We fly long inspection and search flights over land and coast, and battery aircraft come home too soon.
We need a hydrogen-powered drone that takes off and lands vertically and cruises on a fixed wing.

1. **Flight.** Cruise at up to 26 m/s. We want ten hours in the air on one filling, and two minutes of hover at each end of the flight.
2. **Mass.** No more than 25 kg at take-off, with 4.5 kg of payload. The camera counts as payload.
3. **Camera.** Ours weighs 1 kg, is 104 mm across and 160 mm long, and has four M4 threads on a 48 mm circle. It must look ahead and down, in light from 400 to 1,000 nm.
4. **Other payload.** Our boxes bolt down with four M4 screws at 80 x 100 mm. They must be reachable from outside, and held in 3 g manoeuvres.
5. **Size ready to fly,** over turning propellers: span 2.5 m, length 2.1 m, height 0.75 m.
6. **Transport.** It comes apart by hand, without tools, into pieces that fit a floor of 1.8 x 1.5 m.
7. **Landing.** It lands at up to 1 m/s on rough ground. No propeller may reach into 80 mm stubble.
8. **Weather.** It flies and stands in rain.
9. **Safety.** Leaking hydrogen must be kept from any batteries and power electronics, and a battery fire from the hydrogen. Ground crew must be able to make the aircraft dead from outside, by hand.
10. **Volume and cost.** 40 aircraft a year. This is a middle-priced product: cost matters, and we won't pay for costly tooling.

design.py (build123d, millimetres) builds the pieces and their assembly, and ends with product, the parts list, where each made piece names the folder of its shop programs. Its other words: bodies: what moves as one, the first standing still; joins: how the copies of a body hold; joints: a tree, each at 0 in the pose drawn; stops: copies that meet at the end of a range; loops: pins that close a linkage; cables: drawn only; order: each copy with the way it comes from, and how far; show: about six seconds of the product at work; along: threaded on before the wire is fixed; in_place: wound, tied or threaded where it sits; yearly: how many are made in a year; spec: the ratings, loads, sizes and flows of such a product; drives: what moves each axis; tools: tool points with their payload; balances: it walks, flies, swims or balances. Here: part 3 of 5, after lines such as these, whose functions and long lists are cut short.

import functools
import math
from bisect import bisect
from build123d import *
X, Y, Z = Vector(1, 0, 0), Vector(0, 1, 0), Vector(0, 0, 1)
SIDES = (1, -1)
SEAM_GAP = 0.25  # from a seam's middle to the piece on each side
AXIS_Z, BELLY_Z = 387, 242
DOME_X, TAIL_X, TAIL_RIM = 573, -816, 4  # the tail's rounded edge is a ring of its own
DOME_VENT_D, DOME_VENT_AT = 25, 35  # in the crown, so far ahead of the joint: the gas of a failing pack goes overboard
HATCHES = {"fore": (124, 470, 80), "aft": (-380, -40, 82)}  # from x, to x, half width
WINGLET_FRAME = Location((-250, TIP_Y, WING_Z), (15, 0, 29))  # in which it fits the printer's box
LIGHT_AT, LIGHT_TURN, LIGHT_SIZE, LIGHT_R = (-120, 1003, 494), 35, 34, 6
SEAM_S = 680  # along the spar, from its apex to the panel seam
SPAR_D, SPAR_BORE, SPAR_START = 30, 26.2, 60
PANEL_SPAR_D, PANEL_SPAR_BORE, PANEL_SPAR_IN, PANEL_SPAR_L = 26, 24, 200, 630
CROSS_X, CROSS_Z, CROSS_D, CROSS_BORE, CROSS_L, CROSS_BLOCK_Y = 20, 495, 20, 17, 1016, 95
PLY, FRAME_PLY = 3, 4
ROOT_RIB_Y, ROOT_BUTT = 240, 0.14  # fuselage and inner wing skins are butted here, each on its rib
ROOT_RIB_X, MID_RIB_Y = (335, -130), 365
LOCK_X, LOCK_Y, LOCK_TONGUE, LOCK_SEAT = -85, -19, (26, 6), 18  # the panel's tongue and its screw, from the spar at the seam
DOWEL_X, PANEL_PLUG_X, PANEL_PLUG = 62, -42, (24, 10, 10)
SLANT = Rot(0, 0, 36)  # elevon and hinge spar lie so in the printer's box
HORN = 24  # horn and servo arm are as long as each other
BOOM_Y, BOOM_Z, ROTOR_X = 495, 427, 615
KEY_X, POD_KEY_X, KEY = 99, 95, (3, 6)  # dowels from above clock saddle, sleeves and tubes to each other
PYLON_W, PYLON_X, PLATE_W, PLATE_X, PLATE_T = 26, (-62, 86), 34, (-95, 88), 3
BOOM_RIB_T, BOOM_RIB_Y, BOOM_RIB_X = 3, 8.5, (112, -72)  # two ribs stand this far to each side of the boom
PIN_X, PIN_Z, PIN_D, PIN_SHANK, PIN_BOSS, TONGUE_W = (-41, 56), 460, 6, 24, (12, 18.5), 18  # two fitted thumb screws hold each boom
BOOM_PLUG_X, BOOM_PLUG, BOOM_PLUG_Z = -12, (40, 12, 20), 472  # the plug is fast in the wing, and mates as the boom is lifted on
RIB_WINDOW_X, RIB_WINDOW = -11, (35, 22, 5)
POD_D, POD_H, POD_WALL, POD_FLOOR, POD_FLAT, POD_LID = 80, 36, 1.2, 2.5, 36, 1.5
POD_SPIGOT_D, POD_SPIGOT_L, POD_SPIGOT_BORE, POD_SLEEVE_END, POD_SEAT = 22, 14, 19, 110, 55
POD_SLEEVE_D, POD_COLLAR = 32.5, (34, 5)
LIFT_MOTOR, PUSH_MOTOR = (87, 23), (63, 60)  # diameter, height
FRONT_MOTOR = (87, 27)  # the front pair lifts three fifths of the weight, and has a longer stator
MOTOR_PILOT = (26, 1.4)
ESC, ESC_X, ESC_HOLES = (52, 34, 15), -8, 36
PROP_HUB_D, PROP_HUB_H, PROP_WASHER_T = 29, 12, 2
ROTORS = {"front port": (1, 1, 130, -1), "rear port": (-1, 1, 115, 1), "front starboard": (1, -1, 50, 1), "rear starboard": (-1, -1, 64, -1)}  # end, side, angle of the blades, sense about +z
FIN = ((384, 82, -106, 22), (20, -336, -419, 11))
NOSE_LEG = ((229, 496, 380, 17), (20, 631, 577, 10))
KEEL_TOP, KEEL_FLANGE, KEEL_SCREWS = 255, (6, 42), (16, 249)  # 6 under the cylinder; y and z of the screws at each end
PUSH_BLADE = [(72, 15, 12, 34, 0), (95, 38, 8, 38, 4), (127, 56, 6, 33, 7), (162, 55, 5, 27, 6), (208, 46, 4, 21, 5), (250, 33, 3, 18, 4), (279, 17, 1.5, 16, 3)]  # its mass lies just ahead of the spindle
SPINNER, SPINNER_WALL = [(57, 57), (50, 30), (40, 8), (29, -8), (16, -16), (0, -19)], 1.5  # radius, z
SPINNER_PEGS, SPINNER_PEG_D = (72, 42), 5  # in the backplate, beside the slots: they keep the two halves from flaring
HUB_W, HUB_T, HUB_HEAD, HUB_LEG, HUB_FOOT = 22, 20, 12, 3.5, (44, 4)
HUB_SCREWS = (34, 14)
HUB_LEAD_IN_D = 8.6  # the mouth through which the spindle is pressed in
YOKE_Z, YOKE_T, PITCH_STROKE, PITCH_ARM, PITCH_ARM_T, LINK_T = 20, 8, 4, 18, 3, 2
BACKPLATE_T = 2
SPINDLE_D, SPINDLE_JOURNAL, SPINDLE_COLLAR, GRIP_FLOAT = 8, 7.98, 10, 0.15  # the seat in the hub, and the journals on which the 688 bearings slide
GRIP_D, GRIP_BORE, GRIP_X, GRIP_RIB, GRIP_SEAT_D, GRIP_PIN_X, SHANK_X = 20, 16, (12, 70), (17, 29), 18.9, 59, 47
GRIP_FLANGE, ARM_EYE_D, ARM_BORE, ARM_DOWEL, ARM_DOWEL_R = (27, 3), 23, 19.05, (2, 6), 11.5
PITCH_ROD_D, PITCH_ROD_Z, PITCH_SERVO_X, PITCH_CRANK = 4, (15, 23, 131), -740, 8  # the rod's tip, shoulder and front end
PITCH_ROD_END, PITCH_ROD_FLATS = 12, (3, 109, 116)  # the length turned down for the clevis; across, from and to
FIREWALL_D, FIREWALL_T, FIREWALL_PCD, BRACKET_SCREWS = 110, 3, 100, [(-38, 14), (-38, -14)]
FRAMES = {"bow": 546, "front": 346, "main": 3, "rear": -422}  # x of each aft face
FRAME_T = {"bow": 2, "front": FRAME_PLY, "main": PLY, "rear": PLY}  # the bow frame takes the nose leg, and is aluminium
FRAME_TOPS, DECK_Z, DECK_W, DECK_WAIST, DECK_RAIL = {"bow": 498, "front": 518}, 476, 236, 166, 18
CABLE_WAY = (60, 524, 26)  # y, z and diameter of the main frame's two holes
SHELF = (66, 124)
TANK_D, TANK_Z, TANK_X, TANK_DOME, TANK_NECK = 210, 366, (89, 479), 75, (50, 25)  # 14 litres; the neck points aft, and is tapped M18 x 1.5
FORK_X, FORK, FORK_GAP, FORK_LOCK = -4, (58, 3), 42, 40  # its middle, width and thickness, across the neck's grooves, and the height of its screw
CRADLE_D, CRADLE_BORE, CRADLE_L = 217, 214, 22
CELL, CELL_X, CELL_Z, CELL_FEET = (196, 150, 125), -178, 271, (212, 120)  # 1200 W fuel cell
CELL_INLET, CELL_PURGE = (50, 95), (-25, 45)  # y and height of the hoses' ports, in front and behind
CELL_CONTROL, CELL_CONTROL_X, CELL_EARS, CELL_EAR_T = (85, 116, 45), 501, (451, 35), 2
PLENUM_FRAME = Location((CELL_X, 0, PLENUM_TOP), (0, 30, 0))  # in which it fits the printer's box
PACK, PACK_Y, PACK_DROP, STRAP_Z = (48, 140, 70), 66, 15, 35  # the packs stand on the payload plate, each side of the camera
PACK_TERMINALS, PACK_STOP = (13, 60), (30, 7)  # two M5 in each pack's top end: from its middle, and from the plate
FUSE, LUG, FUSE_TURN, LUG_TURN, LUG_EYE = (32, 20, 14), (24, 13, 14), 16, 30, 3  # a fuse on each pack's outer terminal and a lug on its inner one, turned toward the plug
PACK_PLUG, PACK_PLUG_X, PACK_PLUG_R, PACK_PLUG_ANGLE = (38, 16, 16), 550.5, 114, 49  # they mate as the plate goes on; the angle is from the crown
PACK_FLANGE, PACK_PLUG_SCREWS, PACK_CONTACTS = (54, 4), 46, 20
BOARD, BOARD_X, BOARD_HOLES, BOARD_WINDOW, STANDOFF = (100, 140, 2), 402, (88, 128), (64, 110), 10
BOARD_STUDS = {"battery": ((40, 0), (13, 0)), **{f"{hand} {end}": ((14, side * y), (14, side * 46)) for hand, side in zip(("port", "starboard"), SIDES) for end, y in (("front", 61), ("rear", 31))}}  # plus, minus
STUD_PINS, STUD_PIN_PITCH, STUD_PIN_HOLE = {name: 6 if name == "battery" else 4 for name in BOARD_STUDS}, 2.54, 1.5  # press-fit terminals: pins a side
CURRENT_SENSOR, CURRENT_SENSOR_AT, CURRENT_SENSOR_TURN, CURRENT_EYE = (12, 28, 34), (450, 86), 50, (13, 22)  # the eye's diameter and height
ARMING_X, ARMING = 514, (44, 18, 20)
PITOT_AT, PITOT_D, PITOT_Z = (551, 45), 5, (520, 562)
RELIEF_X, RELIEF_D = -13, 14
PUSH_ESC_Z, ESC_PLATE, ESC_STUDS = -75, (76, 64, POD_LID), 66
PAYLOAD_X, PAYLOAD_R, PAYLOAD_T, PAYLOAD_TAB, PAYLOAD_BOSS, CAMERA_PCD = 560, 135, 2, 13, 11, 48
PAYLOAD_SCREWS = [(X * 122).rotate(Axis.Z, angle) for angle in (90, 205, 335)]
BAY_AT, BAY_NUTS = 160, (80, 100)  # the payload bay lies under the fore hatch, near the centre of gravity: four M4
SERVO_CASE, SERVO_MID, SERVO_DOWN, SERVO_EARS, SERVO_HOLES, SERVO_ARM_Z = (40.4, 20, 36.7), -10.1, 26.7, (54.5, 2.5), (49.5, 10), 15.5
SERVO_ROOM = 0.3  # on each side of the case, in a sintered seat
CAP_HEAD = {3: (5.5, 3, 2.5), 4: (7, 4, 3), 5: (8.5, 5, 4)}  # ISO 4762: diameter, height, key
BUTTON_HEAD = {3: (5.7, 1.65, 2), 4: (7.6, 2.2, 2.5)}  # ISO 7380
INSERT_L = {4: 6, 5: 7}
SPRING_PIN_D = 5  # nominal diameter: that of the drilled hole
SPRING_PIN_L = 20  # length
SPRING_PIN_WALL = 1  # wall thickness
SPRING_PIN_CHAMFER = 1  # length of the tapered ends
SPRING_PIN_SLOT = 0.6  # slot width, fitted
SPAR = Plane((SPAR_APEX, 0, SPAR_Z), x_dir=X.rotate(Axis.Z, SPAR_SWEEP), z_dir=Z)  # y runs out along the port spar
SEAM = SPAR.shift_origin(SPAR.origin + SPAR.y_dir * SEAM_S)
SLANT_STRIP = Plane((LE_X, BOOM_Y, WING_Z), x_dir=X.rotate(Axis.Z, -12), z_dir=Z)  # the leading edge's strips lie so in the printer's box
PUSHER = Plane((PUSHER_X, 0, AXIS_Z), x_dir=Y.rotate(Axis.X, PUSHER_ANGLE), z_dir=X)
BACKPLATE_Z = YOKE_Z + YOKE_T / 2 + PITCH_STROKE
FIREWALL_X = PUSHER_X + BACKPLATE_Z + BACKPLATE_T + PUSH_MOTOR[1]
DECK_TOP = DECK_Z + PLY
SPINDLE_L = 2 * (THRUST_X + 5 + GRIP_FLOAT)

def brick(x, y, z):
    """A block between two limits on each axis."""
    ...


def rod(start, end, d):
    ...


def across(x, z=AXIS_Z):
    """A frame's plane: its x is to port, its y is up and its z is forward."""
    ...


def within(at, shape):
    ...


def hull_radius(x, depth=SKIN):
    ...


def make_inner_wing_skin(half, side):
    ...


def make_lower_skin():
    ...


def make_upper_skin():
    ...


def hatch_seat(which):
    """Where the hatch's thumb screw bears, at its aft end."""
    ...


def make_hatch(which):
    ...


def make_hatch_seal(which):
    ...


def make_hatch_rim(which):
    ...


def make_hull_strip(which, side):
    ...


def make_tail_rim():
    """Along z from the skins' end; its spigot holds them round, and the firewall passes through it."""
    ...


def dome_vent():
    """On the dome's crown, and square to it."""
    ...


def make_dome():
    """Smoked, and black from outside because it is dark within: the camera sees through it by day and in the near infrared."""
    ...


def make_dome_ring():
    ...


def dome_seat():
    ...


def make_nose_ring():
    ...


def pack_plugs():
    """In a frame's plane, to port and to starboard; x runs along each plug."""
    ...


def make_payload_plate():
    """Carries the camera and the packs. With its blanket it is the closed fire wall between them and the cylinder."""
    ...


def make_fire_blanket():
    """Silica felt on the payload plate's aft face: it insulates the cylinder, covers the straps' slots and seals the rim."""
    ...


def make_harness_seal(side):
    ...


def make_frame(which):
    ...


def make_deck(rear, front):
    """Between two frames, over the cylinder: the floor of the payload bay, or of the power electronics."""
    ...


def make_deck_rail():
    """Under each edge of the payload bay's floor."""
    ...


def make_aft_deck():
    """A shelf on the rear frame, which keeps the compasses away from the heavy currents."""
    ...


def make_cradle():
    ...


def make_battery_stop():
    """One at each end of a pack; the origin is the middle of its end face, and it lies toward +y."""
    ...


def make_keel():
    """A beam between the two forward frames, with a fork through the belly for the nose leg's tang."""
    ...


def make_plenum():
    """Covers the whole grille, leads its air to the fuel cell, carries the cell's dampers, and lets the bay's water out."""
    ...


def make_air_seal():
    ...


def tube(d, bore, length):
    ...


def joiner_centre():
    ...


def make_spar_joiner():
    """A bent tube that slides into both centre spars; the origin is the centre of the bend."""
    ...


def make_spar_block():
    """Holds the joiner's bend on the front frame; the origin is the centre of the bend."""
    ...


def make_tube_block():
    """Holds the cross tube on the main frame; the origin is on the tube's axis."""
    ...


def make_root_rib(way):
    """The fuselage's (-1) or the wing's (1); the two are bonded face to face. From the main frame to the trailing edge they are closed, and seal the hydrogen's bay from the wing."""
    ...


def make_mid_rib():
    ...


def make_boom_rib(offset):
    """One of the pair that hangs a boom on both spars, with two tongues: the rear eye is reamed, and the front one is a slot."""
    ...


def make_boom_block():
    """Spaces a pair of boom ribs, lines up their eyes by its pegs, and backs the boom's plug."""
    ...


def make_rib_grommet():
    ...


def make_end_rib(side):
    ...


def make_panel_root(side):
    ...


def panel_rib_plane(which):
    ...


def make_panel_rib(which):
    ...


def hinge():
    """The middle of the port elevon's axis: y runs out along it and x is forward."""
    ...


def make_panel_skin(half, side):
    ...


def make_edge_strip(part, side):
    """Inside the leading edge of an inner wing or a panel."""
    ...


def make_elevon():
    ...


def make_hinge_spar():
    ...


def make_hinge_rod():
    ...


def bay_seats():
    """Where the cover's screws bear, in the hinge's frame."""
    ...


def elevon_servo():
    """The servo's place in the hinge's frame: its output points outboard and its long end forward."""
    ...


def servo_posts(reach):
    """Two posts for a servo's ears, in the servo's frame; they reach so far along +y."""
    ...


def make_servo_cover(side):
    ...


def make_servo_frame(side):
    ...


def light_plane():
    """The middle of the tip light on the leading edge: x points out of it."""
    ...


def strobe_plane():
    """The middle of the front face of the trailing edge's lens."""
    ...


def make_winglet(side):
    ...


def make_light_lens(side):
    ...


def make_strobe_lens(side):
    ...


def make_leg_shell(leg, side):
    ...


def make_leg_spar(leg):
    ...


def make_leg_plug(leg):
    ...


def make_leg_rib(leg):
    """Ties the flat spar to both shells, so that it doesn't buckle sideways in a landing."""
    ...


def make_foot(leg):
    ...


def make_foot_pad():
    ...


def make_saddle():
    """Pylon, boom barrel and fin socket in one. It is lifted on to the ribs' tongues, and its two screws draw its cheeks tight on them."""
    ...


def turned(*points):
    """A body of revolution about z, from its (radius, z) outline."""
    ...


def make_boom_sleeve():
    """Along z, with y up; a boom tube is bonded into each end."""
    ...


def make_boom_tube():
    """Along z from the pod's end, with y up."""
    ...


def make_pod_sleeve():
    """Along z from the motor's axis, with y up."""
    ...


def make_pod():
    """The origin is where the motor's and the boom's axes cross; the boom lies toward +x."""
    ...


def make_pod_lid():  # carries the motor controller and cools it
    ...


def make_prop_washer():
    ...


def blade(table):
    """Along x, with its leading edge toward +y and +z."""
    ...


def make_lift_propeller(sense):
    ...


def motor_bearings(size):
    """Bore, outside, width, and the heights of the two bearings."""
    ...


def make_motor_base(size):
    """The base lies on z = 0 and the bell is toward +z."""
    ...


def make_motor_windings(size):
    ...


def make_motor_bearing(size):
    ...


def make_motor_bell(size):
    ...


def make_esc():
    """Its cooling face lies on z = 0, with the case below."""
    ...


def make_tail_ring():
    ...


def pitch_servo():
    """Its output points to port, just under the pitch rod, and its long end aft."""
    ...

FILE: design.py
def make_pitch_bracket():
    """In the firewall's frame, on its front face. It carries the servo and guides the pitch rod."""
    at = across(FIREWALL_X + FIREWALL_T)
    servo = at.to_local_coords(pitch_servo().origin)
    wall, end = (servo.X - 9, servo.X), servo.Z + SERVO_MID + SERVO_CASE[0] / 2 + 8.5
    with BuildPart() as bracket:
        add(within(at, pitch_servo().location * servo_posts(SERVO_CASE[1] / 2)))
        for way in SIDES:
            add(brick(wall, [servo.Y + way * (SERVO_CASE[1] / 2 + y) for y in (0, 4)], (5, end)))
        with BuildSketch(Plane(at.location.inverse() * pitch_servo().location)):  # the servo's window
            with Locations((SERVO_MID, 0)):
                Rectangle(*(size + 2 * SERVO_ROOM for size in SERVO_CASE[:2]))
        extrude(amount=-SERVO_DOWN, mode=Mode.SUBTRACT)
        add(brick((-44, wall[0] + 7), (-22, 20), (0, 8)))
        add(brick((wall[0], 6), (-6, 6), (0, 8)))
        add(rod((0, 0, -MOTOR_PILOT[1]), (0, 0, 1.5), MOTOR_PILOT[0] - 0.1))
        add(rod((0, 0, -MOTOR_PILOT[1]), (0, 0, 8), PITCH_ROD_D + 0.3), mode=Mode.SUBTRACT)
        for x, y in BRACKET_SCREWS:
            add(rod((x, y, 0), (x, y, 8), 5), mode=Mode.SUBTRACT)
    return bracket.part


def hub_outline():
    """Head, two legs and two feet, seen along y."""
    half, foot = HUB_W / 2, BACKPLATE_Z - HUB_FOOT[1]
    side = [(half, -HUB_HEAD), (half, foot), (HUB_FOOT[0] / 2, foot), (HUB_FOOT[0] / 2, BACKPLATE_Z), (half - HUB_LEG, BACKPLATE_Z), (half - HUB_LEG, HUB_HEAD)]
    with BuildSketch() as outline:
        Polygon(*side, *((-x, z) for x, z in side[::-1]), align=None)
        fillet([v for v in outline.vertices() if (round(abs(v.X), 1), round(v.Y, 1)) == (half, foot)], 2.6)
        with Locations(*((way * (half - HUB_LEG - 2.6), HUB_HEAD) for way in SIDES)):
            Circle(2.6, mode=Mode.SUBTRACT)  # reliefs, so that the yoke seats on the head
    return outline.sketch


def make_pitch_hub():
    with BuildPart() as hub:
        with BuildSketch(Plane.XZ):
            add(hub_outline())
        extrude(amount=HUB_T / 2, both=True)
        with Locations(Plane.YZ.offset(HUB_W / 2)):
            CounterSinkHole((SPINDLE_D - 0.02) / 2, HUB_LEAD_IN_D / 2, 2 * HUB_W, 90)
        with Locations((0, 0, HUB_HEAD)):
            Hole(3, HUB_HEAD)  # room for the pitch rod's tip
        with Locations((0, 0, BACKPLATE_Z)):
            with GridLocations(*HUB_SCREWS, 2, 2):
                Hole(1.55, HUB_FOOT[1] + 3)
        add(rod((0, 0, -HUB_HEAD), (0, 0, 0), 4), mode=Mode.SUBTRACT)
    return hub.part


def yoke_outline():
    waist, ear = HUB_W / 2 - HUB_LEG - 0.1, GRIP_X[0] + PITCH_ARM_T
    with BuildSketch() as outline:
        RectangleRounded(2 * ear, 2 * PITCH_ARM + 7, 2)
        with Locations(*((way * (waist + 10), 0) for way in SIDES)):
            Rectangle(20, HUB_T + 0.2, mode=Mode.SUBTRACT)
        with GridLocations(2 * waist + 4.4, HUB_T + 0.2, 2, 2):
            Circle(2.2, mode=Mode.SUBTRACT)
    return outline.sketch


def make_pitch_yoke():
    """It slides between the hub's legs, and meets the hub's head at one end of its stroke and the backplate at the other."""
    ear = GRIP_X[0] + PITCH_ARM_T
    with BuildPart() as yoke:
        extrude(yoke_outline(), amount=YOKE_T / 2, both=True)
        with Locations((0, 0, YOKE_T / 2)):
            CounterBoreHole(4, 5, 5)  # seat of a 623 bearing
        for way in SIDES:
            add(rod((way * ear, way * PITCH_ARM, 0), (way * (ear - 6), way * PITCH_ARM, 0), 2.5), mode=Mode.SUBTRACT)
            add(rod((way * ear, way * PITCH_ARM, 0), (way * (ear - 8), way * PITCH_ARM, 0), 2.05), mode=Mode.SUBTRACT)
    return yoke.part


def make_spindle():
    """It is pressed in until its collar meets the hub. Its ends take the screws' preload, and leave each grip a little float."""
    half, seat, radius, collar = SPINDLE_L / 2, SPINDLE_D / 2, SPINDLE_JOURNAL / 2, SPINDLE_COLLAR / 2
    end = [(0, half - 14), (1.65, half - 13), (1.65, half - 10), (2, half - 10), (2, half), (radius - 0.4, half), (radius, half - 0.4)]
    return turned(*end, (radius, GRIP_X[0]), (collar, GRIP_X[0]), (collar, HUB_W / 2), (seat, HUB_W / 2), (seat, -HUB_W / 2), (radius, -HUB_W / 2), *((r, -z) for r, z in end[::-1]))


def make_grip():
    """Along z from the shaft's axis: two 688 bearings, a thrust bearing and the blade's shank lie in its bore."""
    start, end = GRIP_X
    bore, seat, flange, face = GRIP_BORE / 2, GRIP_SEAT_D / 2, GRIP_FLANGE[0] / 2, start + PITCH_ARM_T
    with BuildPart() as grip:
        add(turned((bore + 0.3, start), (seat - 0.3, start), (seat, start + 0.3), (seat, face), (flange, face), (flange, face + GRIP_FLANGE[1]), (GRIP_D / 2, face + GRIP_FLANGE[1]),
                   (GRIP_D / 2, end - 1), (GRIP_D / 2 - 1, end), (bore + 0.3, end), (bore, end - 0.3), (bore, GRIP_RIB[1]), (7, GRIP_RIB[1]), (7, GRIP_RIB[0]), (bore, GRIP_RIB[0]), (bore, start + 0.3)))
        add(rod((-GRIP_D, 0, GRIP_PIN_X), (GRIP_D, 0, GRIP_PIN_X), SPRING_PIN_D), mode=Mode.SUBTRACT)
        add(rod((ARM_DOWEL_R, 0, face), (ARM_DOWEL_R, 0, face + GRIP_FLANGE[1]), ARM_DOWEL[0]), mode=Mode.SUBTRACT)  # clocks the arm to the blade's pin
    return grip.part


def make_pitch_arm():
    with BuildPart() as arm:
        with BuildSketch():
            Circle(ARM_EYE_D / 2)
            with Locations((PITCH_ARM / 2, 0)):
                SlotCenterToCenter(PITCH_ARM, 7)
            Circle(ARM_BORE / 2, mode=Mode.SUBTRACT)  # slides on to the grip with room to find its dowel, and is bonded
            with Locations((ARM_DOWEL_R, 0)):
                Circle(ARM_DOWEL[0] / 2, mode=Mode.SUBTRACT)
            with Locations((PITCH_ARM, 0)):
                Circle(1.25, mode=Mode.SUBTRACT)
        extrude(amount=PITCH_ARM_T)
    return arm.part


def make_pitch_link():
    with BuildPart() as link:
        with BuildSketch():
            SlotCenterToCenter(YOKE_Z, 7)
            with GridLocations(YOKE_Z, 0, 2, 1):
                Circle(1.525, mode=Mode.SUBTRACT)
        extrude(amount=LINK_T)
    return link.part


def make_pitch_rod():
    tip, shoulder, front = PITCH_ROD_Z
    radius, (flats, *span) = PITCH_ROD_D / 2, PITCH_ROD_FLATS
    with BuildPart() as pin:
        add(turned((0, tip), (1.2, tip), (1.5, tip + 0.3), (1.5, shoulder), (radius, shoulder), (radius, front - PITCH_ROD_END), (1.5, front - PITCH_ROD_END), (1.5, front - 0.3), (1.2, front), (0, front)))
        add([brick((-radius, radius), (side * flats / 2, side * radius), span) for side in SIDES], mode=Mode.SUBTRACT)  # for a spanner
    return pin.part


@functools.cache
def spinner_body(depth):
    line = Edge.make_spline([Vector(p) for p in SPINNER], [Vector(-0.22, -1), Vector(-1, 0)])
    points = [line @ (k / 12) + (line % (k / 12)).cross(Z) * depth for k in range(13)]
    with BuildPart() as body:
        with BuildSketch(Plane.XZ):
            with BuildLine():
                Spline(*points, tangents=(line % 0, line % 1))
                Polyline(points[-1], (0, points[0].Y), points[0])
            make_face()
        revolve(axis=Axis.Z)
    return body.part


def make_backplate():
    radius = spinner_body(SPINNER_WALL + 0.1).find_intersection_points(Axis((0, 0, BACKPLATE_Z), Y))[0][0].Y
    with BuildPart() as plate:
        with BuildSketch():
            Circle(round(abs(radius), 1))
            Circle(motor_bearings(PUSH_MOTOR)[0] / 2, mode=Mode.SUBTRACT)
            with GridLocations(*HUB_SCREWS, 2, 2):
                Circle(1.55, mode=Mode.SUBTRACT)
            with GridLocations(*SPINNER_PEGS, 2, 2):
                Circle(SPINNER_PEG_D / 2 + 0.2, mode=Mode.SUBTRACT)
            with PolarLocations(35, 6):
                Circle(8, mode=Mode.SUBTRACT)
        extrude(amount=BACKPLATE_T)
    return plate.part


def make_spinner():
    with BuildPart() as pegs:
        with GridLocations(*SPINNER_PEGS, 2, 2):
            add(turned((0, -5), (7, -5), (7, BACKPLATE_Z - 0.3), (SPINNER_PEG_D / 2, BACKPLATE_Z - 0.3), (SPINNER_PEG_D / 2, BACKPLATE_Z + BACKPLATE_T + 0.5),
                       (SPINNER_PEG_D / 2 - 1, BACKPLATE_Z + BACKPLATE_T + 1.5), (0, BACKPLATE_Z + BACKPLATE_T + 1.5)))
        add(spinner_body(SPINNER_WALL / 5), mode=Mode.INTERSECT)
    with BuildPart() as spinner:
        add(spinner_body(0))
        add(spinner_body(SPINNER_WALL) - rod((0, 0, -HUB_HEAD), (0, 0, -30), HUB_T), mode=Mode.SUBTRACT)
        add(pegs.part)
        with BuildSketch(Plane.YZ):  # open toward the rim, so that it goes on over the grips
            with Locations((0, 40)):
                SlotCenterToCenter(80, GRIP_D + 2, rotation=90)
        extrude(amount=70, both=True, mode=Mode.SUBTRACT)
        add(rod((0, 0, -HUB_HEAD), (0, 0, -30), 4.3), mode=Mode.SUBTRACT)
        add(rod((0, 0, -HUB_HEAD - 3), (0, 0, -30), 7.6), mode=Mode.SUBTRACT)
        split(bisect_by=Plane.XY.offset(SPINNER[0][1] - 0.5), keep=Keep.BOTTOM)
    return spinner.part


def make_pusher_blade():
    with BuildPart() as piece:
        add(turned((0, SHANK_X), (GRIP_BORE / 2 - 0.02, SHANK_X), (GRIP_BORE / 2 - 0.02, GRIP_X[1] + 0.5), (GRIP_BORE / 2 + 1, GRIP_X[1] + 0.5), (GRIP_BORE / 2 + 1, GRIP_X[1] + 3), (0, GRIP_X[1] + 3)).rotate(Axis.Y, 90))
        add(blade(PUSH_BLADE).mirror(Plane.XZ))
        add(rod((GRIP_PIN_X, -GRIP_D, 0), (GRIP_PIN_X, GRIP_D, 0), SPRING_PIN_D), mode=Mode.SUBTRACT)
    return piece.part


# ---------------------------------------------------------------- Bought units

def block(length, width, height, radius=3):
    with BuildPart() as case:
        with BuildSketch():
            RectangleRounded(length, width, radius)
        extrude(amount=height)
    return case.part


def tank_body(depth):
    rear, front = TANK_X
    with BuildPart() as body:
        with BuildSketch(Plane.XZ):
            with Locations((0, rear), (0, front)):
                Ellipse(TANK_D / 2 - depth, TANK_DOME - depth)
            with Locations((0, (rear + front) / 2)):
                Rectangle(TANK_D - 2 * depth, front - rear)
            split(bisect_by=Plane.YZ)
        revolve(axis=Axis.Z)
    return body.part


def make_tank():
    """Along z, which is the aircraft's x. Its neck has a groove on each side for the fork."""
    pole, (d, length) = TANK_X[0] - TANK_DOME, TANK_NECK
    with BuildPart() as tank:
        add(tank_body(0))
        add(tank_body(7), mode=Mode.SUBTRACT)
        add(turned((0, pole + 6), (d / 2, pole + 6), (d / 2, pole - length + 3), (d / 2 - 1.5, pole - length), (0, pole - length)))
        add(rod((0, 0, TANK_X[0]), (0, 0, pole - length), 18), mode=Mode.SUBTRACT)
        add([brick((side * FORK_GAP / 2, side * d), (-d, d), (FORK_X - FORK[1] / 2 - 0.1, FORK_X + FORK[1] / 2 + 0.1)) for side in SIDES], mode=Mode.SUBTRACT)
    return tank.part


def make_regulator():
    """Its M18 x 1.5 stem points to -z, and it is no wider than the neck. Relief and fill port are on top, the outlet and the valve's plug at the sides."""
    with BuildPart() as regulator:
        add(turned((0, -20), (9, -20), (9, 0), (18, 0), (18, 56), (14, 60), (0, 60)))
        add([rod((0, 0, z), (0, 24, z), 11) for z in (14, 48)])
        add([rod((0, 0, 28), (side * 24, 0, 28), 11) for side in SIDES])
    return regulator.part

def make_relief_port():
    """Its flange is bonded under the skin at z = 0; the cap blows off."""
    return turned((0, -16), (5, -16), (5, -2), (RELIEF_D / 2 + 5, -2), (RELIEF_D / 2 + 5, 0), (RELIEF_D / 2, 0), (RELIEF_D / 2, 3), (RELIEF_D / 2 - 1, 4), (0, 4))


def make_dome_vent():
    """Its rim is bonded on the dome at z = 0, and a membrane closes its bore."""
    radius = DOME_VENT_D / 2 - 0.05
    return turned((0, 0.9), (radius - 1.5, 0.9), (radius - 1.5, -4), (radius - 0.5, -4), (radius, -3.5), (radius, 0), (radius + 2.5, 0), (radius + 2.5, 0.7), (radius + 1.5, 1.5), (0, 1.5))


def make_pitot():
    height = PITOT_Z[1] - PITOT_Z[0]
    with BuildPart() as pitot:
        add(rod((0, 0, 0), (0, 0, height + PITOT_D / 2), PITOT_D))
        add(rod((0, 0, height), (30, 0, height), 3))
        add([rod((0, 0, 0), (0, 0, height + 1), 2), rod((0, 0, height), (30, 0, height), 1.5)], mode=Mode.SUBTRACT)
    return pitot.part


def make_fuel_cell():
    length, width, height = CELL
    with BuildPart() as cell:
        add(block(length, width, height, 10))
        with BuildSketch():
            with Locations((0, CELL_FEET[1] / 2), (0, -CELL_FEET[1] / 2)):
                SlotCenterToCenter(CELL_FEET[0], 15)
            with GridLocations(*CELL_FEET, 2, 2):
                Circle(2.25, mode=Mode.SUBTRACT)
        extrude(amount=3)
        with BuildSketch():  # the stack's air channels
            with GridLocations(12, 0, 15, 1):
                Rectangle(7, width - 24)
        extrude(amount=6, mode=Mode.SUBTRACT)
        with BuildSketch(Plane.XY.offset(height)):  # two fans
            with GridLocations(length / 2 - 4, 0, 2, 1):
                Circle(44)
                Circle(41, mode=Mode.SUBTRACT)
                Circle(16)
                with PolarLocations(28, 7):
                    Rectangle(28, 5, rotation=15)
        extrude(amount=12)
        add(rod((length / 2 - 1, *CELL_INLET), (length / 2 + 10, *CELL_INLET), 11))  # 6 mm push-in inlet
        add(rod((1 - length / 2, *CELL_PURGE), (-8 - length / 2, *CELL_PURGE), 8))  # 4 mm purge outlet
    return cell.part


def make_cell_controller():
    """A tongue in front enters the bow frame, and two ears behind are screwed down."""
    length, width, height = CELL_CONTROL
    with BuildPart() as case:
        add(block(*CELL_CONTROL, 6))
        with BuildSketch():
            with Locations((length / 2, 0)):
                Rectangle(9, 40)
            with Locations(*((CELL_EARS[0] - CELL_CONTROL_X, side * CELL_EARS[1]) for side in SIDES)):
                Circle(6)
                Rectangle(12, 12, align=(Align.MIN, Align.CENTER))
                Circle(2.25, mode=Mode.SUBTRACT)
        extrude(amount=CELL_EAR_T)
        with BuildSketch(Plane.XY.offset(height)):  # cooling ribs
            with GridLocations(0, 10, 1, 11):
                Rectangle(length, 6)
        extrude(amount=-8, mode=Mode.SUBTRACT)
    return case.part


def pack_terminal(way):
    """Plus (1) or minus (-1), on a pack's top end: z is up and x is aft."""
    return Plane((way * PACK_TERMINALS[0], PACK[1] / 2, PACK_TERMINALS[1]), x_dir=-Z, z_dir=Y).location


def make_pack():
    with BuildPart() as pack:
        add(block(*PACK))
        add([pack_terminal(way) * rod((0, 0, 0), (0, 0, -10), 5) for way in SIDES], mode=Mode.SUBTRACT)
    return pack.part


def make_strap():
    """Round a pack and through the plate; the origin is on the plate's aft face."""
    with BuildPart() as strap:
        with BuildSketch(Plane.XZ):
            with Locations((0, (PACK[2] + PAYLOAD_T) / 2)):
                Rectangle(PACK[0] + 3, PACK[2] + PAYLOAD_T + 3)
                Rectangle(PACK[0], PACK[2] + PAYLOAD_T, mode=Mode.SUBTRACT)
        extrude(amount=10, both=True)
    return strap.part


def make_autopilot():
    with BuildPart() as pilot:
        add(block(94, 44, 17, 4))
        with Locations((-12, 0, 17)):
            add(block(38, 38, 15, 5))
    return pilot.part


def make_receiver():
    with BuildPart() as puck:
        Cylinder(25, 16, align=(Align.CENTER, Align.CENTER, Align.MIN))
        fillet(puck.edges().sort_by(Axis.Z)[-1], 5)
    return puck.part


def make_camera():
    with BuildPart() as camera:
        Cylinder(34, 72, align=(Align.CENTER, Align.CENTER, Align.MIN))
        with Locations((0, 0, 108)):
            Sphere(52)
        add(rod((0, 0, 108), Vector(0, 0, 108) + (Z * 50).rotate(Axis.X, 25), 40))
        with PolarLocations(CAMERA_PCD / 2, 4, 45):
            Hole(2, 10)
    return camera.part


def make_arming_socket():
    """Its flange is bonded under the skin at z = 0."""
    with BuildPart() as socket:
        with Locations((0, 0, 3 - ARMING[2])):
            add(block(*ARMING))
        add(block(ARMING[0] + 20, ARMING[1], -2))
        with Locations((0, 0, -7)):
            add(block(ARMING[0] - 4, ARMING[1] - 4, 10, 2), mode=Mode.SUBTRACT)
        add(rod((0, 0, -7), (0, 0, -15), 4), mode=Mode.SUBTRACT)
    return socket.part


def make_arming_plug():
    """Its screw stands between the two power contacts."""
    with BuildPart() as plug:
        with Locations((0, 0, -6.8)):
            add(block(ARMING[0] - 4.2, ARMING[1] - 4.2, 10, 2))
        with Locations((0, 0, 3)):
            add(block(ARMING[0], ARMING[1], 9))
        Hole(2.15)
    return plug.part


def make_connector(size, male):
    """The halves meet on z = 0. The socket lies below; the plug's keyed nose enters it."""
    length, width, depth = size
    with BuildPart() as nose:
        add(block(length - 3, width - 3, -depth / 2, 1))
        add(brick((length / 2 - 5, length / 2), (0, width / 2), (-depth / 2, 0)), mode=Mode.SUBTRACT)
    with BuildPart() as half:
        add(block(length, width, depth if male else -depth, 2))
        add(nose.part, mode=Mode.ADD if male else Mode.SUBTRACT)
    return half.part


def make_pack_connector(male):
    """Its flange lies behind the payload plate, or behind the bow frame."""
    face, (length, thick) = (PAYLOAD_X if male else FRAMES["bow"]) - PACK_PLUG_X, PACK_FLANGE
    with BuildPart() as half:
        with BuildSketch(Plane.XY.offset(face)):
            RectangleRounded(length, PACK_PLUG[1], 2)
            Rectangle(PACK_PLUG[0] - 2, PACK_PLUG[1] - 2, mode=Mode.SUBTRACT)
            with GridLocations(PACK_PLUG_SCREWS, 0, 2, 1):
                Circle(1.5, mode=Mode.SUBTRACT)
        extrude(amount=-thick)
        add(make_connector(PACK_PLUG, male))
    return half.part


def make_buffer(d, height, thread, stud, tapped):
    with BuildPart() as buffer:
        Cylinder(d / 2, height, align=(Align.CENTER, Align.CENTER, Align.MIN))
        add(rod((0, 0, 0), (0, 0, -stud), thread))
        if tapped:
            with Locations((0, 0, height)):
                Hole(thread / 2, tapped)
    return buffer.part


def make_servo():
    """The ears' underside lies on z = 0 and the output is the z axis; the ear holes have their eyelets in them."""
    with BuildPart() as case:
        with Locations((SERVO_MID, 0, -SERVO_DOWN)):
            add(block(*SERVO_CASE, 1))
        with BuildSketch():
            with Locations((SERVO_MID, 0)):
                RectangleRounded(SERVO_EARS[0], SERVO_CASE[1], 1.6)
                with GridLocations(*SERVO_HOLES, 2, 2):
                    Circle(1.7, mode=Mode.SUBTRACT)
        extrude(amount=SERVO_EARS[1])
        add(rod((0, 0, 9), (0, 0, 11.6), 13))
        add(rod((0, 0, 6), (0, 0, 11.6), 6), mode=Mode.SUBTRACT)
    return case.part


def make_servo_arm(length, slot):
    """The output shaft with its arm, which points along x; slot lengthens the pin's hole outward."""
    with BuildPart() as arm:
        add(rod((0, 0, 6.1), (0, 0, SERVO_ARM_Z), 5.9))
        with BuildSketch(Plane.XY.offset(SERVO_ARM_Z)):
            Circle(4.2)
            with Locations(((length + slot) / 2, 0)):
                SlotCenterToCenter(length + slot, 6)
            with Locations((length + slot / 2, 0)):
                if slot:
                    SlotCenterToCenter(slot + 0.4, 2.06, mode=Mode.SUBTRACT)
                else:
                    Circle(1.03, mode=Mode.SUBTRACT)
        extrude(amount=1.4, both=True)
    return arm.part


def make_clevis():
    """The pin's hole is the y axis, and the M3 thread lies toward +x."""
    with BuildPart() as clevis:
        with BuildSketch(Plane.XZ):
            Circle(3)
            Rectangle(16, 6, align=(Align.MIN, Align.CENTER))
            Circle(0.995, mode=Mode.SUBTRACT)  # the pin is pressed in
        extrude(amount=3, both=True)
        add(brick((-3, 8), (-1.5, 1.5), (-3, 3)), mode=Mode.SUBTRACT)
        add(rod((8, 0, 0), (16, 0, 0), 3), mode=Mode.SUBTRACT)
    return clevis.part


def make_thrust_washer(fixed):
    """Half of an F8-16M thrust bearing: the shaft's washer, or the housing's washer with the balls."""
    return tube(15.8, 8, 1.5) if fixed else tube(16, 8.2, 3.48)


def make_bearing(bore, outside, width, land, inner):
    """One ring of a ball bearing, from z = 0; land is the inner ring's outside."""
    if inner:
        return tube(land, bore, width)
    rim = (outside + land) / 4 + 0.6
    return turned((rim, 0), (outside / 2, 0), (outside / 2, width), (rim, width), (rim, width - 0.3), (land / 2 + 0.05, width - 0.3), (land / 2 + 0.05, 0.3), (rim, 0.3))


# ---------------------------------------------------------------- Fasteners: the origin is under the head, and the shank points to -z

def make_screw(d, length, heads=CAP_HEAD):
    head, height, key = heads[d]
    with BuildPart() as screw:
        Cylinder(head / 2, height, align=(Align.CENTER, Align.CENTER, Align.MIN))
        fillet(screw.edges().sort_by(Axis.Z)[-1], 0.3 if heads is CAP_HEAD else 0.8 * height)
        Cylinder(d / 2, length, align=(Align.CENTER, Align.CENTER, Align.MAX))
        with BuildSketch(Plane.XY.offset(height)):
            RegularPolygon(key / 2, 6, major_radius=False)
        extrude(amount=-0.55 * height, mode=Mode.SUBTRACT)
    return screw.part


def make_tapping_screw(length):
    return turned((0, -length), (0.3, -length), (1.45, 2.3 - length), (1.45, 0), (2.75, 0), (2.75, 1.4), (1.8, 2.4), (0, 2.4))


def make_thumb_screw(d, length):
    with BuildPart() as screw:
        with BuildSketch():
            Circle(6)
            with PolarLocations(6.3, 12):
                Circle(0.8, mode=Mode.SUBTRACT)
        extrude(amount=5)
        Cylinder(d / 2, length, align=(Align.CENTER, Align.CENTER, Align.MAX))
    return screw.part


def make_boom_screw():
    with BuildPart() as screw:
        add(make_thumb_screw(5, PIN_SHANK + 7.5))
        add(turned((0, 0), (PIN_D / 2 - 0.01, 0), (PIN_D / 2 - 0.01, 0.5 - PIN_SHANK), (2.5, -PIN_SHANK), (0, -PIN_SHANK)))
    return screw.part


def make_tee_nut():
    """Its flange lies under z = 0."""
    return turned((2, -1), (7.5, -1), (7.5, 0), (2.5, 0), (2.5, PLY), (2, PLY))


def make_shoulder_screw():
    shoulder = LINK_T + 0.2
    return turned((0, -shoulder - 3), (1.25, -shoulder - 3), (1.25, -shoulder), (1.5, -shoulder), (1.5, 0), (2.5, 0), (2.5, 1.8), (0, 1.8))


def make_nut(d, flats, height, collar=0):
    with BuildPart() as nut:
        with BuildSketch():
            RegularPolygon(flats / 2, 6, major_radius=False)
        extrude(amount=height)
        if collar:
            Cylinder(flats / 2 - 0.3, height + collar, align=(Align.CENTER, Align.CENTER, Align.MIN))
        Hole(d / 2)
    return nut.part


def make_insert(d):
    return turned((d / 2, -INSERT_L[d]), (d / 2 + 0.5, -INSERT_L[d]), (d / 2 + 0.5, 0), (d / 2, 0))


def make_clinch_nut():
    return turned((2, -0.9), (2.7, -0.9), (2.7, 0), (3.95, 0), (3.95, 2), (2, 2))


def make_pin(d, length):
    return turned((0, 0), (d / 2 - 0.2, 0), (d / 2, 0.2), (d / 2, length - 0.2), (d / 2 - 0.2, length), (0, length))


def make_spring_pin_pin():
    with BuildPart() as pin:
        with Locations((0, 0, -SPRING_PIN_L / 2)):
            Cylinder(SPRING_PIN_D / 2, SPRING_PIN_L)
            chamfer(pin.edges().filter_by(GeomType.CIRCLE), SPRING_PIN_CHAMFER, 0.5 * SPRING_PIN_WALL)
            Cylinder(SPRING_PIN_D / 2 - SPRING_PIN_WALL, SPRING_PIN_L, mode=Mode.SUBTRACT)
        with Locations((0, -SPRING_PIN_D / 2, -SPRING_PIN_L / 2)):
            Box(SPRING_PIN_SLOT, SPRING_PIN_D, SPRING_PIN_L, mode=Mode.SUBTRACT)
    return pin.part


def make_terminal(size):
    """An insulated fuse or lug: its screw is sunk, and its lead leaves toward +x."""
    length, width, height = size
    with BuildPart() as terminal:
        with Locations(((length - width) / 2, 0)):
            add(block(*size, 5))
        chamfer(terminal.faces().sort_by(Axis.Z)[-1].edges(), 1)
        with Locations((0, 0, height)):
            CounterBoreHole(2.65, 4.5, height - LUG_EYE)
    return terminal.part


def make_current_sensor():
    """The lead runs through its eye, along x."""
    with BuildPart() as sensor:
        add(block(*CURRENT_SENSOR, 2))
        add(rod(*((way * CURRENT_SENSOR[0], 0, CURRENT_EYE[1]) for way in SIDES), CURRENT_EYE[0]), mode=Mode.SUBTRACT)
    return sensor.part


def make_board():
    with BuildPart() as board:
        with BuildSketch():
            RectangleRounded(*BOARD[:2], 4)
            with GridLocations(*BOARD_HOLES, 2, 2):
                Circle(1.6, mode=Mode.SUBTRACT)
            for name, pins in STUD_PINS.items():
                with Locations(*BOARD_STUDS[name]), GridLocations(STUD_PIN_PITCH, STUD_PIN_PITCH, pins, pins):
                    Circle(STUD_PIN_HOLE / 2, mode=Mode.SUBTRACT)
        extrude(amount=BOARD[2])
    return board.part


# ---------------------------------------------------------------- Places

def spot(origin, z_dir=Z, x_dir=None):
    return Plane(origin, x_dir=x_dir, z_dir=z_dir).location


def to_side(v, side):
    v = Vector(v)
    return Vector(v.X, side * v.Y, v.Z)


def on_side(place, side):
    """A place to port, or its mirror image to starboard."""
    at = Plane(Location(place))
    return spot(*(to_side(v, side) for v in (at.origin, at.z_dir, at.x_dir)))


def pair(*places):
    return [on_side(place, side) for side in SIDES for place in places]


def bolt_circle(place, pcd):
    return [place * Rot(0, 0, angle) * Pos(pcd / 2, 0) for angle in (45, 135, 225, 315)]


def bolt_grid(place, pitches):
    return [place * Pos(i * pitches[0] / 2, j * pitches[1] / 2) for i in SIDES for j in SIDES]


def crown_place(x, drop):
    """Under the skin on the fuselage's top, square to it."""
    rise = (hull_radius(x + 20) - hull_radius(x - 20)) / 40
    return spot((x, 0, AXIS_Z + hull_radius(x) - drop), (-rise, 0, 1), (1, 0, rise))


FLIP = Rot(180, 0, 0)
BOOMS = [Pos(0, side * BOOM_Y) for side in SIDES]
PODS = [Location((end * ROTOR_X, side * BOOM_Y, BOOM_Z), 90 + 90 * end) for end, side, angle, sense in ROTORS.values()]
MOTORS = [pod * Pos(0, 0, -POD_H / 2) * FLIP for pod in PODS]
LIDS = [pod * Pos(0, 0, POD_H / 2 - POD_LID) for pod in PODS]
SHAFTS = [Location(motor.position, rotor[2]) for motor, rotor in zip(MOTORS, ROTORS.values())]
MOTOR_SIZES = [FRONT_MOTOR if rotor[0] > 0 else LIFT_MOTOR for rotor in ROTORS.values()]
PROPS = [shaft * Pos(0, 0, -size[1] - PROP_HUB_H / 2) for shaft, size in zip(SHAFTS, MOTOR_SIZES)]
PROP_WASHERS = [prop * Pos(0, 0, -PROP_HUB_H / 2) * FLIP for prop in PROPS]
LEGS = [(FIN, BOOMS[0]), (FIN, BOOMS[1]), (NOSE_LEG, Location())]
HINGE, SERVO = hinge().location, hinge().location * elevon_servo().location
HORN_PIN, ARM_PIN = Vector(0, 0, HORN), elevon_servo().origin + Vector(0, SERVO_ARM_Z, HORN)
CLEVISES = [HINGE * spot(a, x_dir=b - a, z_dir=(b - a).cross(Y)) for a, b in ((HORN_PIN, ARM_PIN), (ARM_PIN, HORN_PIN))]
PUSHROD_L = 85
FIREWALL, PITCH_SERVO, HUB = across(FIREWALL_X).location, pitch_servo().location, PUSHER.location
PUSH_BASE = spot((FIREWALL_X, 0, AXIS_Z), -X, Y)
PITCH_CLEVIS = spot((PITCH_SERVO_X, 0, AXIS_Z), Z, -X)
BLADES = [HUB * Rot(0, 0, angle) for angle in (0, 180)]
GRIPS = [blade * spot((0, 0, 0), X, Y) for blade in BLADES]  # z runs out along the blade, and y is forward
LINK_X = GRIP_X[0] + PITCH_ARM_T + 0.1
CELL_AT, BOARD_AT = Pos(CELL_X, 0), Pos(BOARD_X, 0, DECK_TOP + STANDOFF)
ARMING_PLACE, RELIEF_PLACE = crown_place(ARMING_X, 1), crown_place(RELIEF_X, 0.5)
NECK, NECK_FORK = across(FRAMES["main"], TANK_Z).location, across(FORK_X, TANK_Z).location
REGULATOR = spot((TANK_X[0] - TANK_DOME - TANK_NECK[1], 0, TANK_Z), -X, -Y)
REAR_FRAME, PAYLOAD = across(FRAMES["rear"]).location, across(PAYLOAD_X).location
ESC_SEATS = [*(lid * Pos(ESC_X, 0) for lid in LIDS), REAR_FRAME * Pos(0, PUSH_ESC_Z, FRAME_T["rear"])]
PACKS = [PAYLOAD * Pos(side * PACK_Y, -PACK_DROP, PAYLOAD_T) for side in SIDES]
FUSES, LUGS = ([pack * pack_terminal(way * side) * Rot(0, 0, -side * turn) for pack, side in zip(PACKS, SIDES)] for way, turn in ((1, FUSE_TURN), (-1, LUG_TURN)))
PACK_PLUGS = [across(PACK_PLUG_X).location * place for place in pack_plugs()]
CURRENT_PLACE = Location((*CURRENT_SENSOR_AT, DECK_TOP), CURRENT_SENSOR_TURN)
RECEIVER_X = FRAMES["rear"] + FRAME_T["rear"] + SHELF[0] - 28
TEE_NUTS = [*bolt_grid(Pos(BAY_AT, 0, DECK_Z), BAY_NUTS), *pair(Pos(*CELL_EARS, DECK_Z))]

if __name__ == "__main__":
    cradle, liner, tube_block = make_cradle(), tube(CRADLE_BORE, TANK_D - 2, CRADLE_L - 2), make_tube_block()
    fuselage_rib, root_rib = make_root_rib(-1), make_root_rib(1)
    inner_boom_rib, outer_boom_rib, inner_rib, outer_rib = make_boom_rib(-BOOM_RIB_Y), make_boom_rib(BOOM_RIB_Y), make_panel_rib("inner"), make_panel_rib("outer")
    elevon, hinge_spar, hinge_rod, saddle = make_elevon(), make_hinge_spar(), make_hinge_rod(), make_saddle()
    fin_shells, fin_spar, fin_plug, fin_rib, fin_foot = [make_leg_shell(FIN, side) for side in SIDES], make_leg_spar(FIN), make_leg_plug(FIN), make_leg_rib(FIN), make_foot(FIN)
    boom_sleeve, pod_sleeve, pod, lid, esc, washer = make_boom_sleeve(), make_pod_sleeve(), make_pod(), make_pod_lid(), make_esc(), make_prop_washer()
    front_motor, rear_motor = ([make(size) for make in (make_motor_base, make_motor_windings, make_motor_bearing, make_motor_bell)] for size in (FRONT_MOTOR, LIFT_MOTOR))
    propellers, push_bearing = {sense: make_lift_propeller(sense) for sense in SIDES}, make_motor_bearing(PUSH_MOTOR)
    servo, servo_arm, clevis, pad, battery_stop = make_servo(), make_servo_arm(HORN, 0), make_clevis(), make_foot_pad(), make_battery_stop()
    grip, pitch_arm, link, pusher_blade = make_grip(), make_pitch_arm(), make_pitch_link(), make_pusher_blade()
    cap = {size: make_screw(*size) for size in ((3, 10), (3, 20), (4, 8), (4, 10), (5, 10), (5, 20))}
    button = {size: make_screw(*size, BUTTON_HEAD) for size in ((3, 6), (3, 8), (3, 10), (3, 12), (4, 6), (4, 8), (4, 10))}
    tapping, insert, lock_nut, thumb = make_tapping_screw(9.5), make_insert(4), make_nut(5, 8, 4.7, 1.5), make_thumb_screw(4, 12)
    assembly = Compound(children=[
        Location() * make_lower_skin(),  # Lower skin
        Location() * make_upper_skin(),  # Upper skin
        Location() * make_inner_wing_skin(1, 1),  # Port upper inner skin
        Location() * make_inner_wing_skin(-1, 1),  # Port lower inner skin
        Location() * make_inner_wing_skin(1, -1),  # Starboard upper inner skin
        Location() * make_inner_wing_skin(-1, -1),  # Starboard lower inner skin
        Location() * make_hull_strip("tail", 1),  # Port tail strip
        Location() * make_hull_strip("tail", -1),  # Starboard tail strip
        Location() * make_hull_strip("waist", 1),  # Port waist strip
        Location() * make_hull_strip("waist", -1),  # Starboard waist strip
        Location() * make_hull_strip("nose", 1),  # Port nose strip
        Location() * make_hull_strip("nose", -1),  # Starboard nose strip
        on_side(SLANT_STRIP.location, 1) * make_edge_strip("inner", 1),  # Port inner strip
        on_side(SLANT_STRIP.location, -1) * make_edge_strip("inner", -1),  # Starboard inner strip
        on_side(SLANT_STRIP.location, 1) * make_edge_strip("panel", 1),  # Port panel strip
        on_side(SLANT_STRIP.location, -1) * make_edge_strip("panel", -1),  # Starboard panel strip
        across(FRAMES["bow"]).location * make_frame("bow"),  # Bow frame
        across(FRAMES["front"]).location * make_frame("front"),  # Front frame
        across(FRAMES["main"]).location * make_frame("main"),  # Main frame
        REAR_FRAME * make_frame("rear"),  # Rear frame
        Pos(0, 0, DECK_Z) * make_deck("front", "bow"),  # Power deck
        Pos(0, 0, DECK_Z) * make_deck("main", "front"),  # Fore deck
        *[Pos(FRAMES["front"], side * (DECK_WAIST - PLY) / 2, DECK_Z) * make_deck_rail() for side in SIDES],  # Deck rail
        Pos(FRAMES["rear"] + FRAME_T["rear"], 0, DECK_Z) * make_aft_deck(),  # Aft deck
        *[place * make_tee_nut() for place in TEE_NUTS],  # Tee nut
        across(FRAMES["front"], TANK_Z).location * cradle,  # Cradle
        across(FRAMES["front"] + 1, TANK_Z).location * liner,  # Cradle liner
        Location() * make_keel(),  # Keel
        *[place * button[4, 10] for place in pair(spot((FRAMES["front"], *KEEL_SCREWS), -X))],  # Rear keel screw
        *[place * button[4, 8] for place in pair(spot((FRAMES["bow"] + FRAME_T["bow"], *KEEL_SCREWS), X))],  # Front keel screw
        across(FRAMES["main"], CABLE_WAY[1]).location * Pos(CABLE_WAY[0], 0) * make_harness_seal(1),  # Port harness seal
        across(FRAMES["main"], CABLE_WAY[1]).location * Pos(-CABLE_WAY[0], 0) * make_harness_seal(-1),  # Starboard harness seal
        PLENUM_FRAME * make_plenum(),  # Plenum
        CELL_AT * Pos(0, 0, CELL_Z - 4) * make_air_seal(),  # Air seal
        across(DOME_X).location * make_nose_ring(),  # Nose ring
        FIREWALL * Pos(0, 0, FIREWALL_T) * make_tail_ring(),  # Tail ring
        across(TAIL_X).location * make_tail_rim(),  # Tail rim
        *[place * make_clinch_nut() for place in bolt_circle(FIREWALL * Pos(0, 0, 2 * FIREWALL_T), FIREWALL_PCD)],  # Clinch nut
        Location() * make_hatch_rim("fore"),  # Fore hatch rim
        Location() * make_hatch_rim("aft"),  # Aft hatch rim
        Location() * make_hatch_seal("fore"),  # Fore hatch seal
        Location() * make_hatch_seal("aft"),  # Aft hatch seal
        Location() * make_hatch("fore"),  # Fore hatch
        Location() * make_hatch("aft"),  # Aft hatch
        *[Pos(hatch_seat(which) - Z * 6) * insert for which in HATCHES],  # Hatch insert
        *[Pos(hatch_seat(which)) * thumb for which in HATCHES],  # Hatch screw
        across(DOME_X).location * make_dome(),  # Dome
        across(DOME_X).location * make_dome_ring(),  # Dome ring
        across(DOME_X).location * dome_vent().location * make_dome_vent(),  # Dome vent
        Pos(dome_seat()) * insert,  # Dome insert
        Pos(dome_seat()) * make_thumb_screw(4, 20),  # Dome screw
        PAYLOAD * make_payload_plate(),  # Payload plate
        PAYLOAD * make_fire_blanket(),  # Fire blanket
        *[PAYLOAD * Pos(screw) * insert for screw in PAYLOAD_SCREWS],  # Payload insert
        *[PAYLOAD * Pos(screw + Z * PAYLOAD_T) * make_thumb_screw(4, 10) for screw in PAYLOAD_SCREWS],  # Payload screw
        PAYLOAD * Pos(0, 0, PAYLOAD_T) * make_camera(),  # Camera
        *[place * FLIP * button[4, 8] for place in bolt_circle(PAYLOAD, CAMERA_PCD)],  # Camera screw

        Pos(joiner_centre()) * make_spar_joiner(),  # Spar joiner
        Pos(joiner_centre()) * make_spar_block(),  # Spar block
        *[place * tube(SPAR_D, SPAR_BORE, SEAM_S - SPAR_START) for place in pair(SPAR.location * spot((0, SPAR_START - SEAM_GAP, 0), Y, X))],  # Centre spar
        spot((CROSS_X, -CROSS_L / 2, CROSS_Z), Y) * tube(CROSS_D, CROSS_BORE, CROSS_L),  # Cross tube
        *[place * tube_block for place in pair(Pos(CROSS_X, CROSS_BLOCK_Y, CROSS_Z))],  # Tube block
        *[place * fuselage_rib for place in pair(Pos(0, ROOT_RIB_Y - PLY / 2))],  # Fuselage rib
        *[place * root_rib for place in pair(Pos(0, ROOT_RIB_Y + PLY / 2))],  # Root rib
        *[place * make_mid_rib() for place in pair(Pos(0, MID_RIB_Y))],  # Mid rib
        *[place * inner_boom_rib for place in pair(Pos(0, BOOM_Y - BOOM_RIB_Y))],  # Inner boom rib
        *[place * outer_boom_rib for place in pair(Pos(0, BOOM_Y + BOOM_RIB_Y))],  # Outer boom rib
        *[boom * make_boom_block() for boom in BOOMS],  # Boom block
        *[place * make_rib_grommet() for place in pair(*(Pos(RIB_WINDOW_X, BOOM_Y + way * BOOM_RIB_Y, CROSS_Z) for way in SIDES))],  # Rib grommet
        on_side(SEAM.location, 1) * make_end_rib(1),  # Port end rib
        on_side(SEAM.location, -1) * make_end_rib(-1),  # Starboard end rib
        *[place * insert for place in pair(SEAM.location * Pos(LOCK_X, LOCK_Y, -4))],  # Panel insert
        *[place * make_thumb_screw(4, 30) for place in pair(SEAM.location * Pos(LOCK_X, LOCK_Y, LOCK_SEAT))],  # Panel screw
        *[place * make_connector(PANEL_PLUG, False) for place in pair(SEAM.location * spot((PANEL_PLUG_X, 0, 0), Y, X))],  # Panel socket

        *[place * make_connector(PANEL_PLUG, True) for place in pair(SEAM.location * spot((PANEL_PLUG_X, 0, 0), Y, X))],  # Panel plug
        *[place * tube(PANEL_SPAR_D, PANEL_SPAR_BORE, PANEL_SPAR_L) for place in pair(SEAM.location * spot((0, -PANEL_SPAR_IN, 0), Y, X))],  # Panel spar
        *[place * make_pin(6, 20) for place in pair(SEAM.location * spot((DOWEL_X, -10, -1), Y, X))],  # Panel dowel
        on_side(SEAM.location, 1) * make_panel_root(1),  # Port panel root
        on_side(SEAM.location, -1) * make_panel_root(-1),  # Starboard panel root
        *[place * inner_rib for place in pair(panel_rib_plane("inner").location)],  # Inner panel rib
        *[place * outer_rib for place in pair(panel_rib_plane("outer").location)],  # Outer panel rib
        Location() * make_panel_skin(1, 1),  # Port upper panel skin
        Location() * make_panel_skin(-1, 1),  # Port lower panel skin
        Location() * make_panel_skin(1, -1),  # Starboard upper panel skin
        Location() * make_panel_skin(-1, -1),  # Starboard lower panel skin
        on_side(WINGLET_FRAME, 1) * make_winglet(1),  # Port winglet
        on_side(WINGLET_FRAME, -1) * make_winglet(-1),  # Starboard winglet
        on_side(light_plane().location, 1) * make_light_lens(1),  # Port light lens
        on_side(light_plane().location, -1) * make_light_lens(-1),  # Starboard light lens
        *[place * block(17.5, 20, 6, 1) for place in pair(light_plane().location * Pos(9 - LIGHT_SIZE, 0, -3))],  # Tip light
        on_side(strobe_plane().location, 1) * make_strobe_lens(1),  # Port strobe lens
        on_side(strobe_plane().location, -1) * make_strobe_lens(-1),  # Starboard strobe lens
        *[place * make_pin(3, 6) for place in pair(strobe_plane().location * spot((-0.5, 0, 0), -X, Z))],  # Strobe
        *[place * SLANT.inverse() * hinge_spar for place in pair(HINGE)],  # Hinge spar
        *[place * SLANT.inverse() * elevon for place in pair(HINGE)],  # Elevon
        *[place * hinge_rod for place in pair(HINGE)],  # Hinge rod
        on_side(HINGE, 1) * make_servo_frame(1),  # Port servo frame
        on_side(HINGE, -1) * make_servo_frame(-1),  # Starboard servo frame
        on_side(HINGE, 1) * make_servo_cover(1),  # Port servo cover
        on_side(HINGE, -1) * make_servo_cover(-1),  # Starboard servo cover
        *[place * make_tapping_screw(13) for place in pair(*(HINGE * Pos(seat) for seat in bay_seats()))],  # Cover screw
        *[place * servo for place in (*pair(SERVO), PITCH_SERVO)],  # Servo
        *[place * servo_arm for place in pair(SERVO * Rot(0, 0, 90))],  # Elevon servo arm
        *[place * tapping for at in (*pair(SERVO), PITCH_SERVO) for place in bolt_grid(at * Pos(SERVO_MID, 0, SERVO_EARS[1]), SERVO_HOLES)],  # Servo screw
        *[place * clevis for place in (*pair(*CLEVISES), PITCH_CLEVIS)],  # Clevis
        *[place * spot((0, -3, 0), Y, X) * make_pin(2, 6) for place in (*pair(*CLEVISES), PITCH_CLEVIS)],  # Clevis pin
        *[place * rod((0, 0, 0), (0, 0, -PUSHROD_L), 3) for place in pair(CLEVISES[0] * spot((((ARM_PIN - HORN_PIN).length - PUSHROD_L) / 2, 0, 0), -X, Z))],  # Pushrod
        *[place * spot((16, 0, 0), X, Y) * make_nut(3, 5.5, 2.4) for place in (*pair(*CLEVISES), PITCH_CLEVIS)],  # Clevis nut

        *[boom * saddle for boom in BOOMS],  # Saddle
        *[boom * spot((x, PIN_BOSS[1], PIN_Z), Y) * make_insert(5) for boom in BOOMS for x in PIN_X],  # Boom insert
        *[boom * spot((x, -PYLON_W / 2, PIN_Z), -Y) * make_boom_screw() for boom in BOOMS for x in PIN_X],  # Boom screw
        *[boom * Pos(BOOM_PLUG_X, 0, BOOM_PLUG_Z) * make_connector(BOOM_PLUG, False) for boom in BOOMS],  # Boom socket
        *[boom * Pos(BOOM_PLUG_X, 0, BOOM_PLUG_Z) * make_connector(BOOM_PLUG, True) for boom in BOOMS],  # Boom plug
        *[boom * across(0, BOOM_Z).location * boom_sleeve for boom in BOOMS],  # Boom sleeve
        *[place * across(POD_SEAT, 0).location * make_boom_tube() for place in PODS],  # Boom tube
        *[place * across(0, 0).location * pod_sleeve for place in PODS],  # Pod sleeve
        *[place * Pos(POD_KEY_X, 0, POD_SLEEVE_D / 2 - KEY[1]) * make_pin(*KEY) for place in PODS],  # Pod dowel
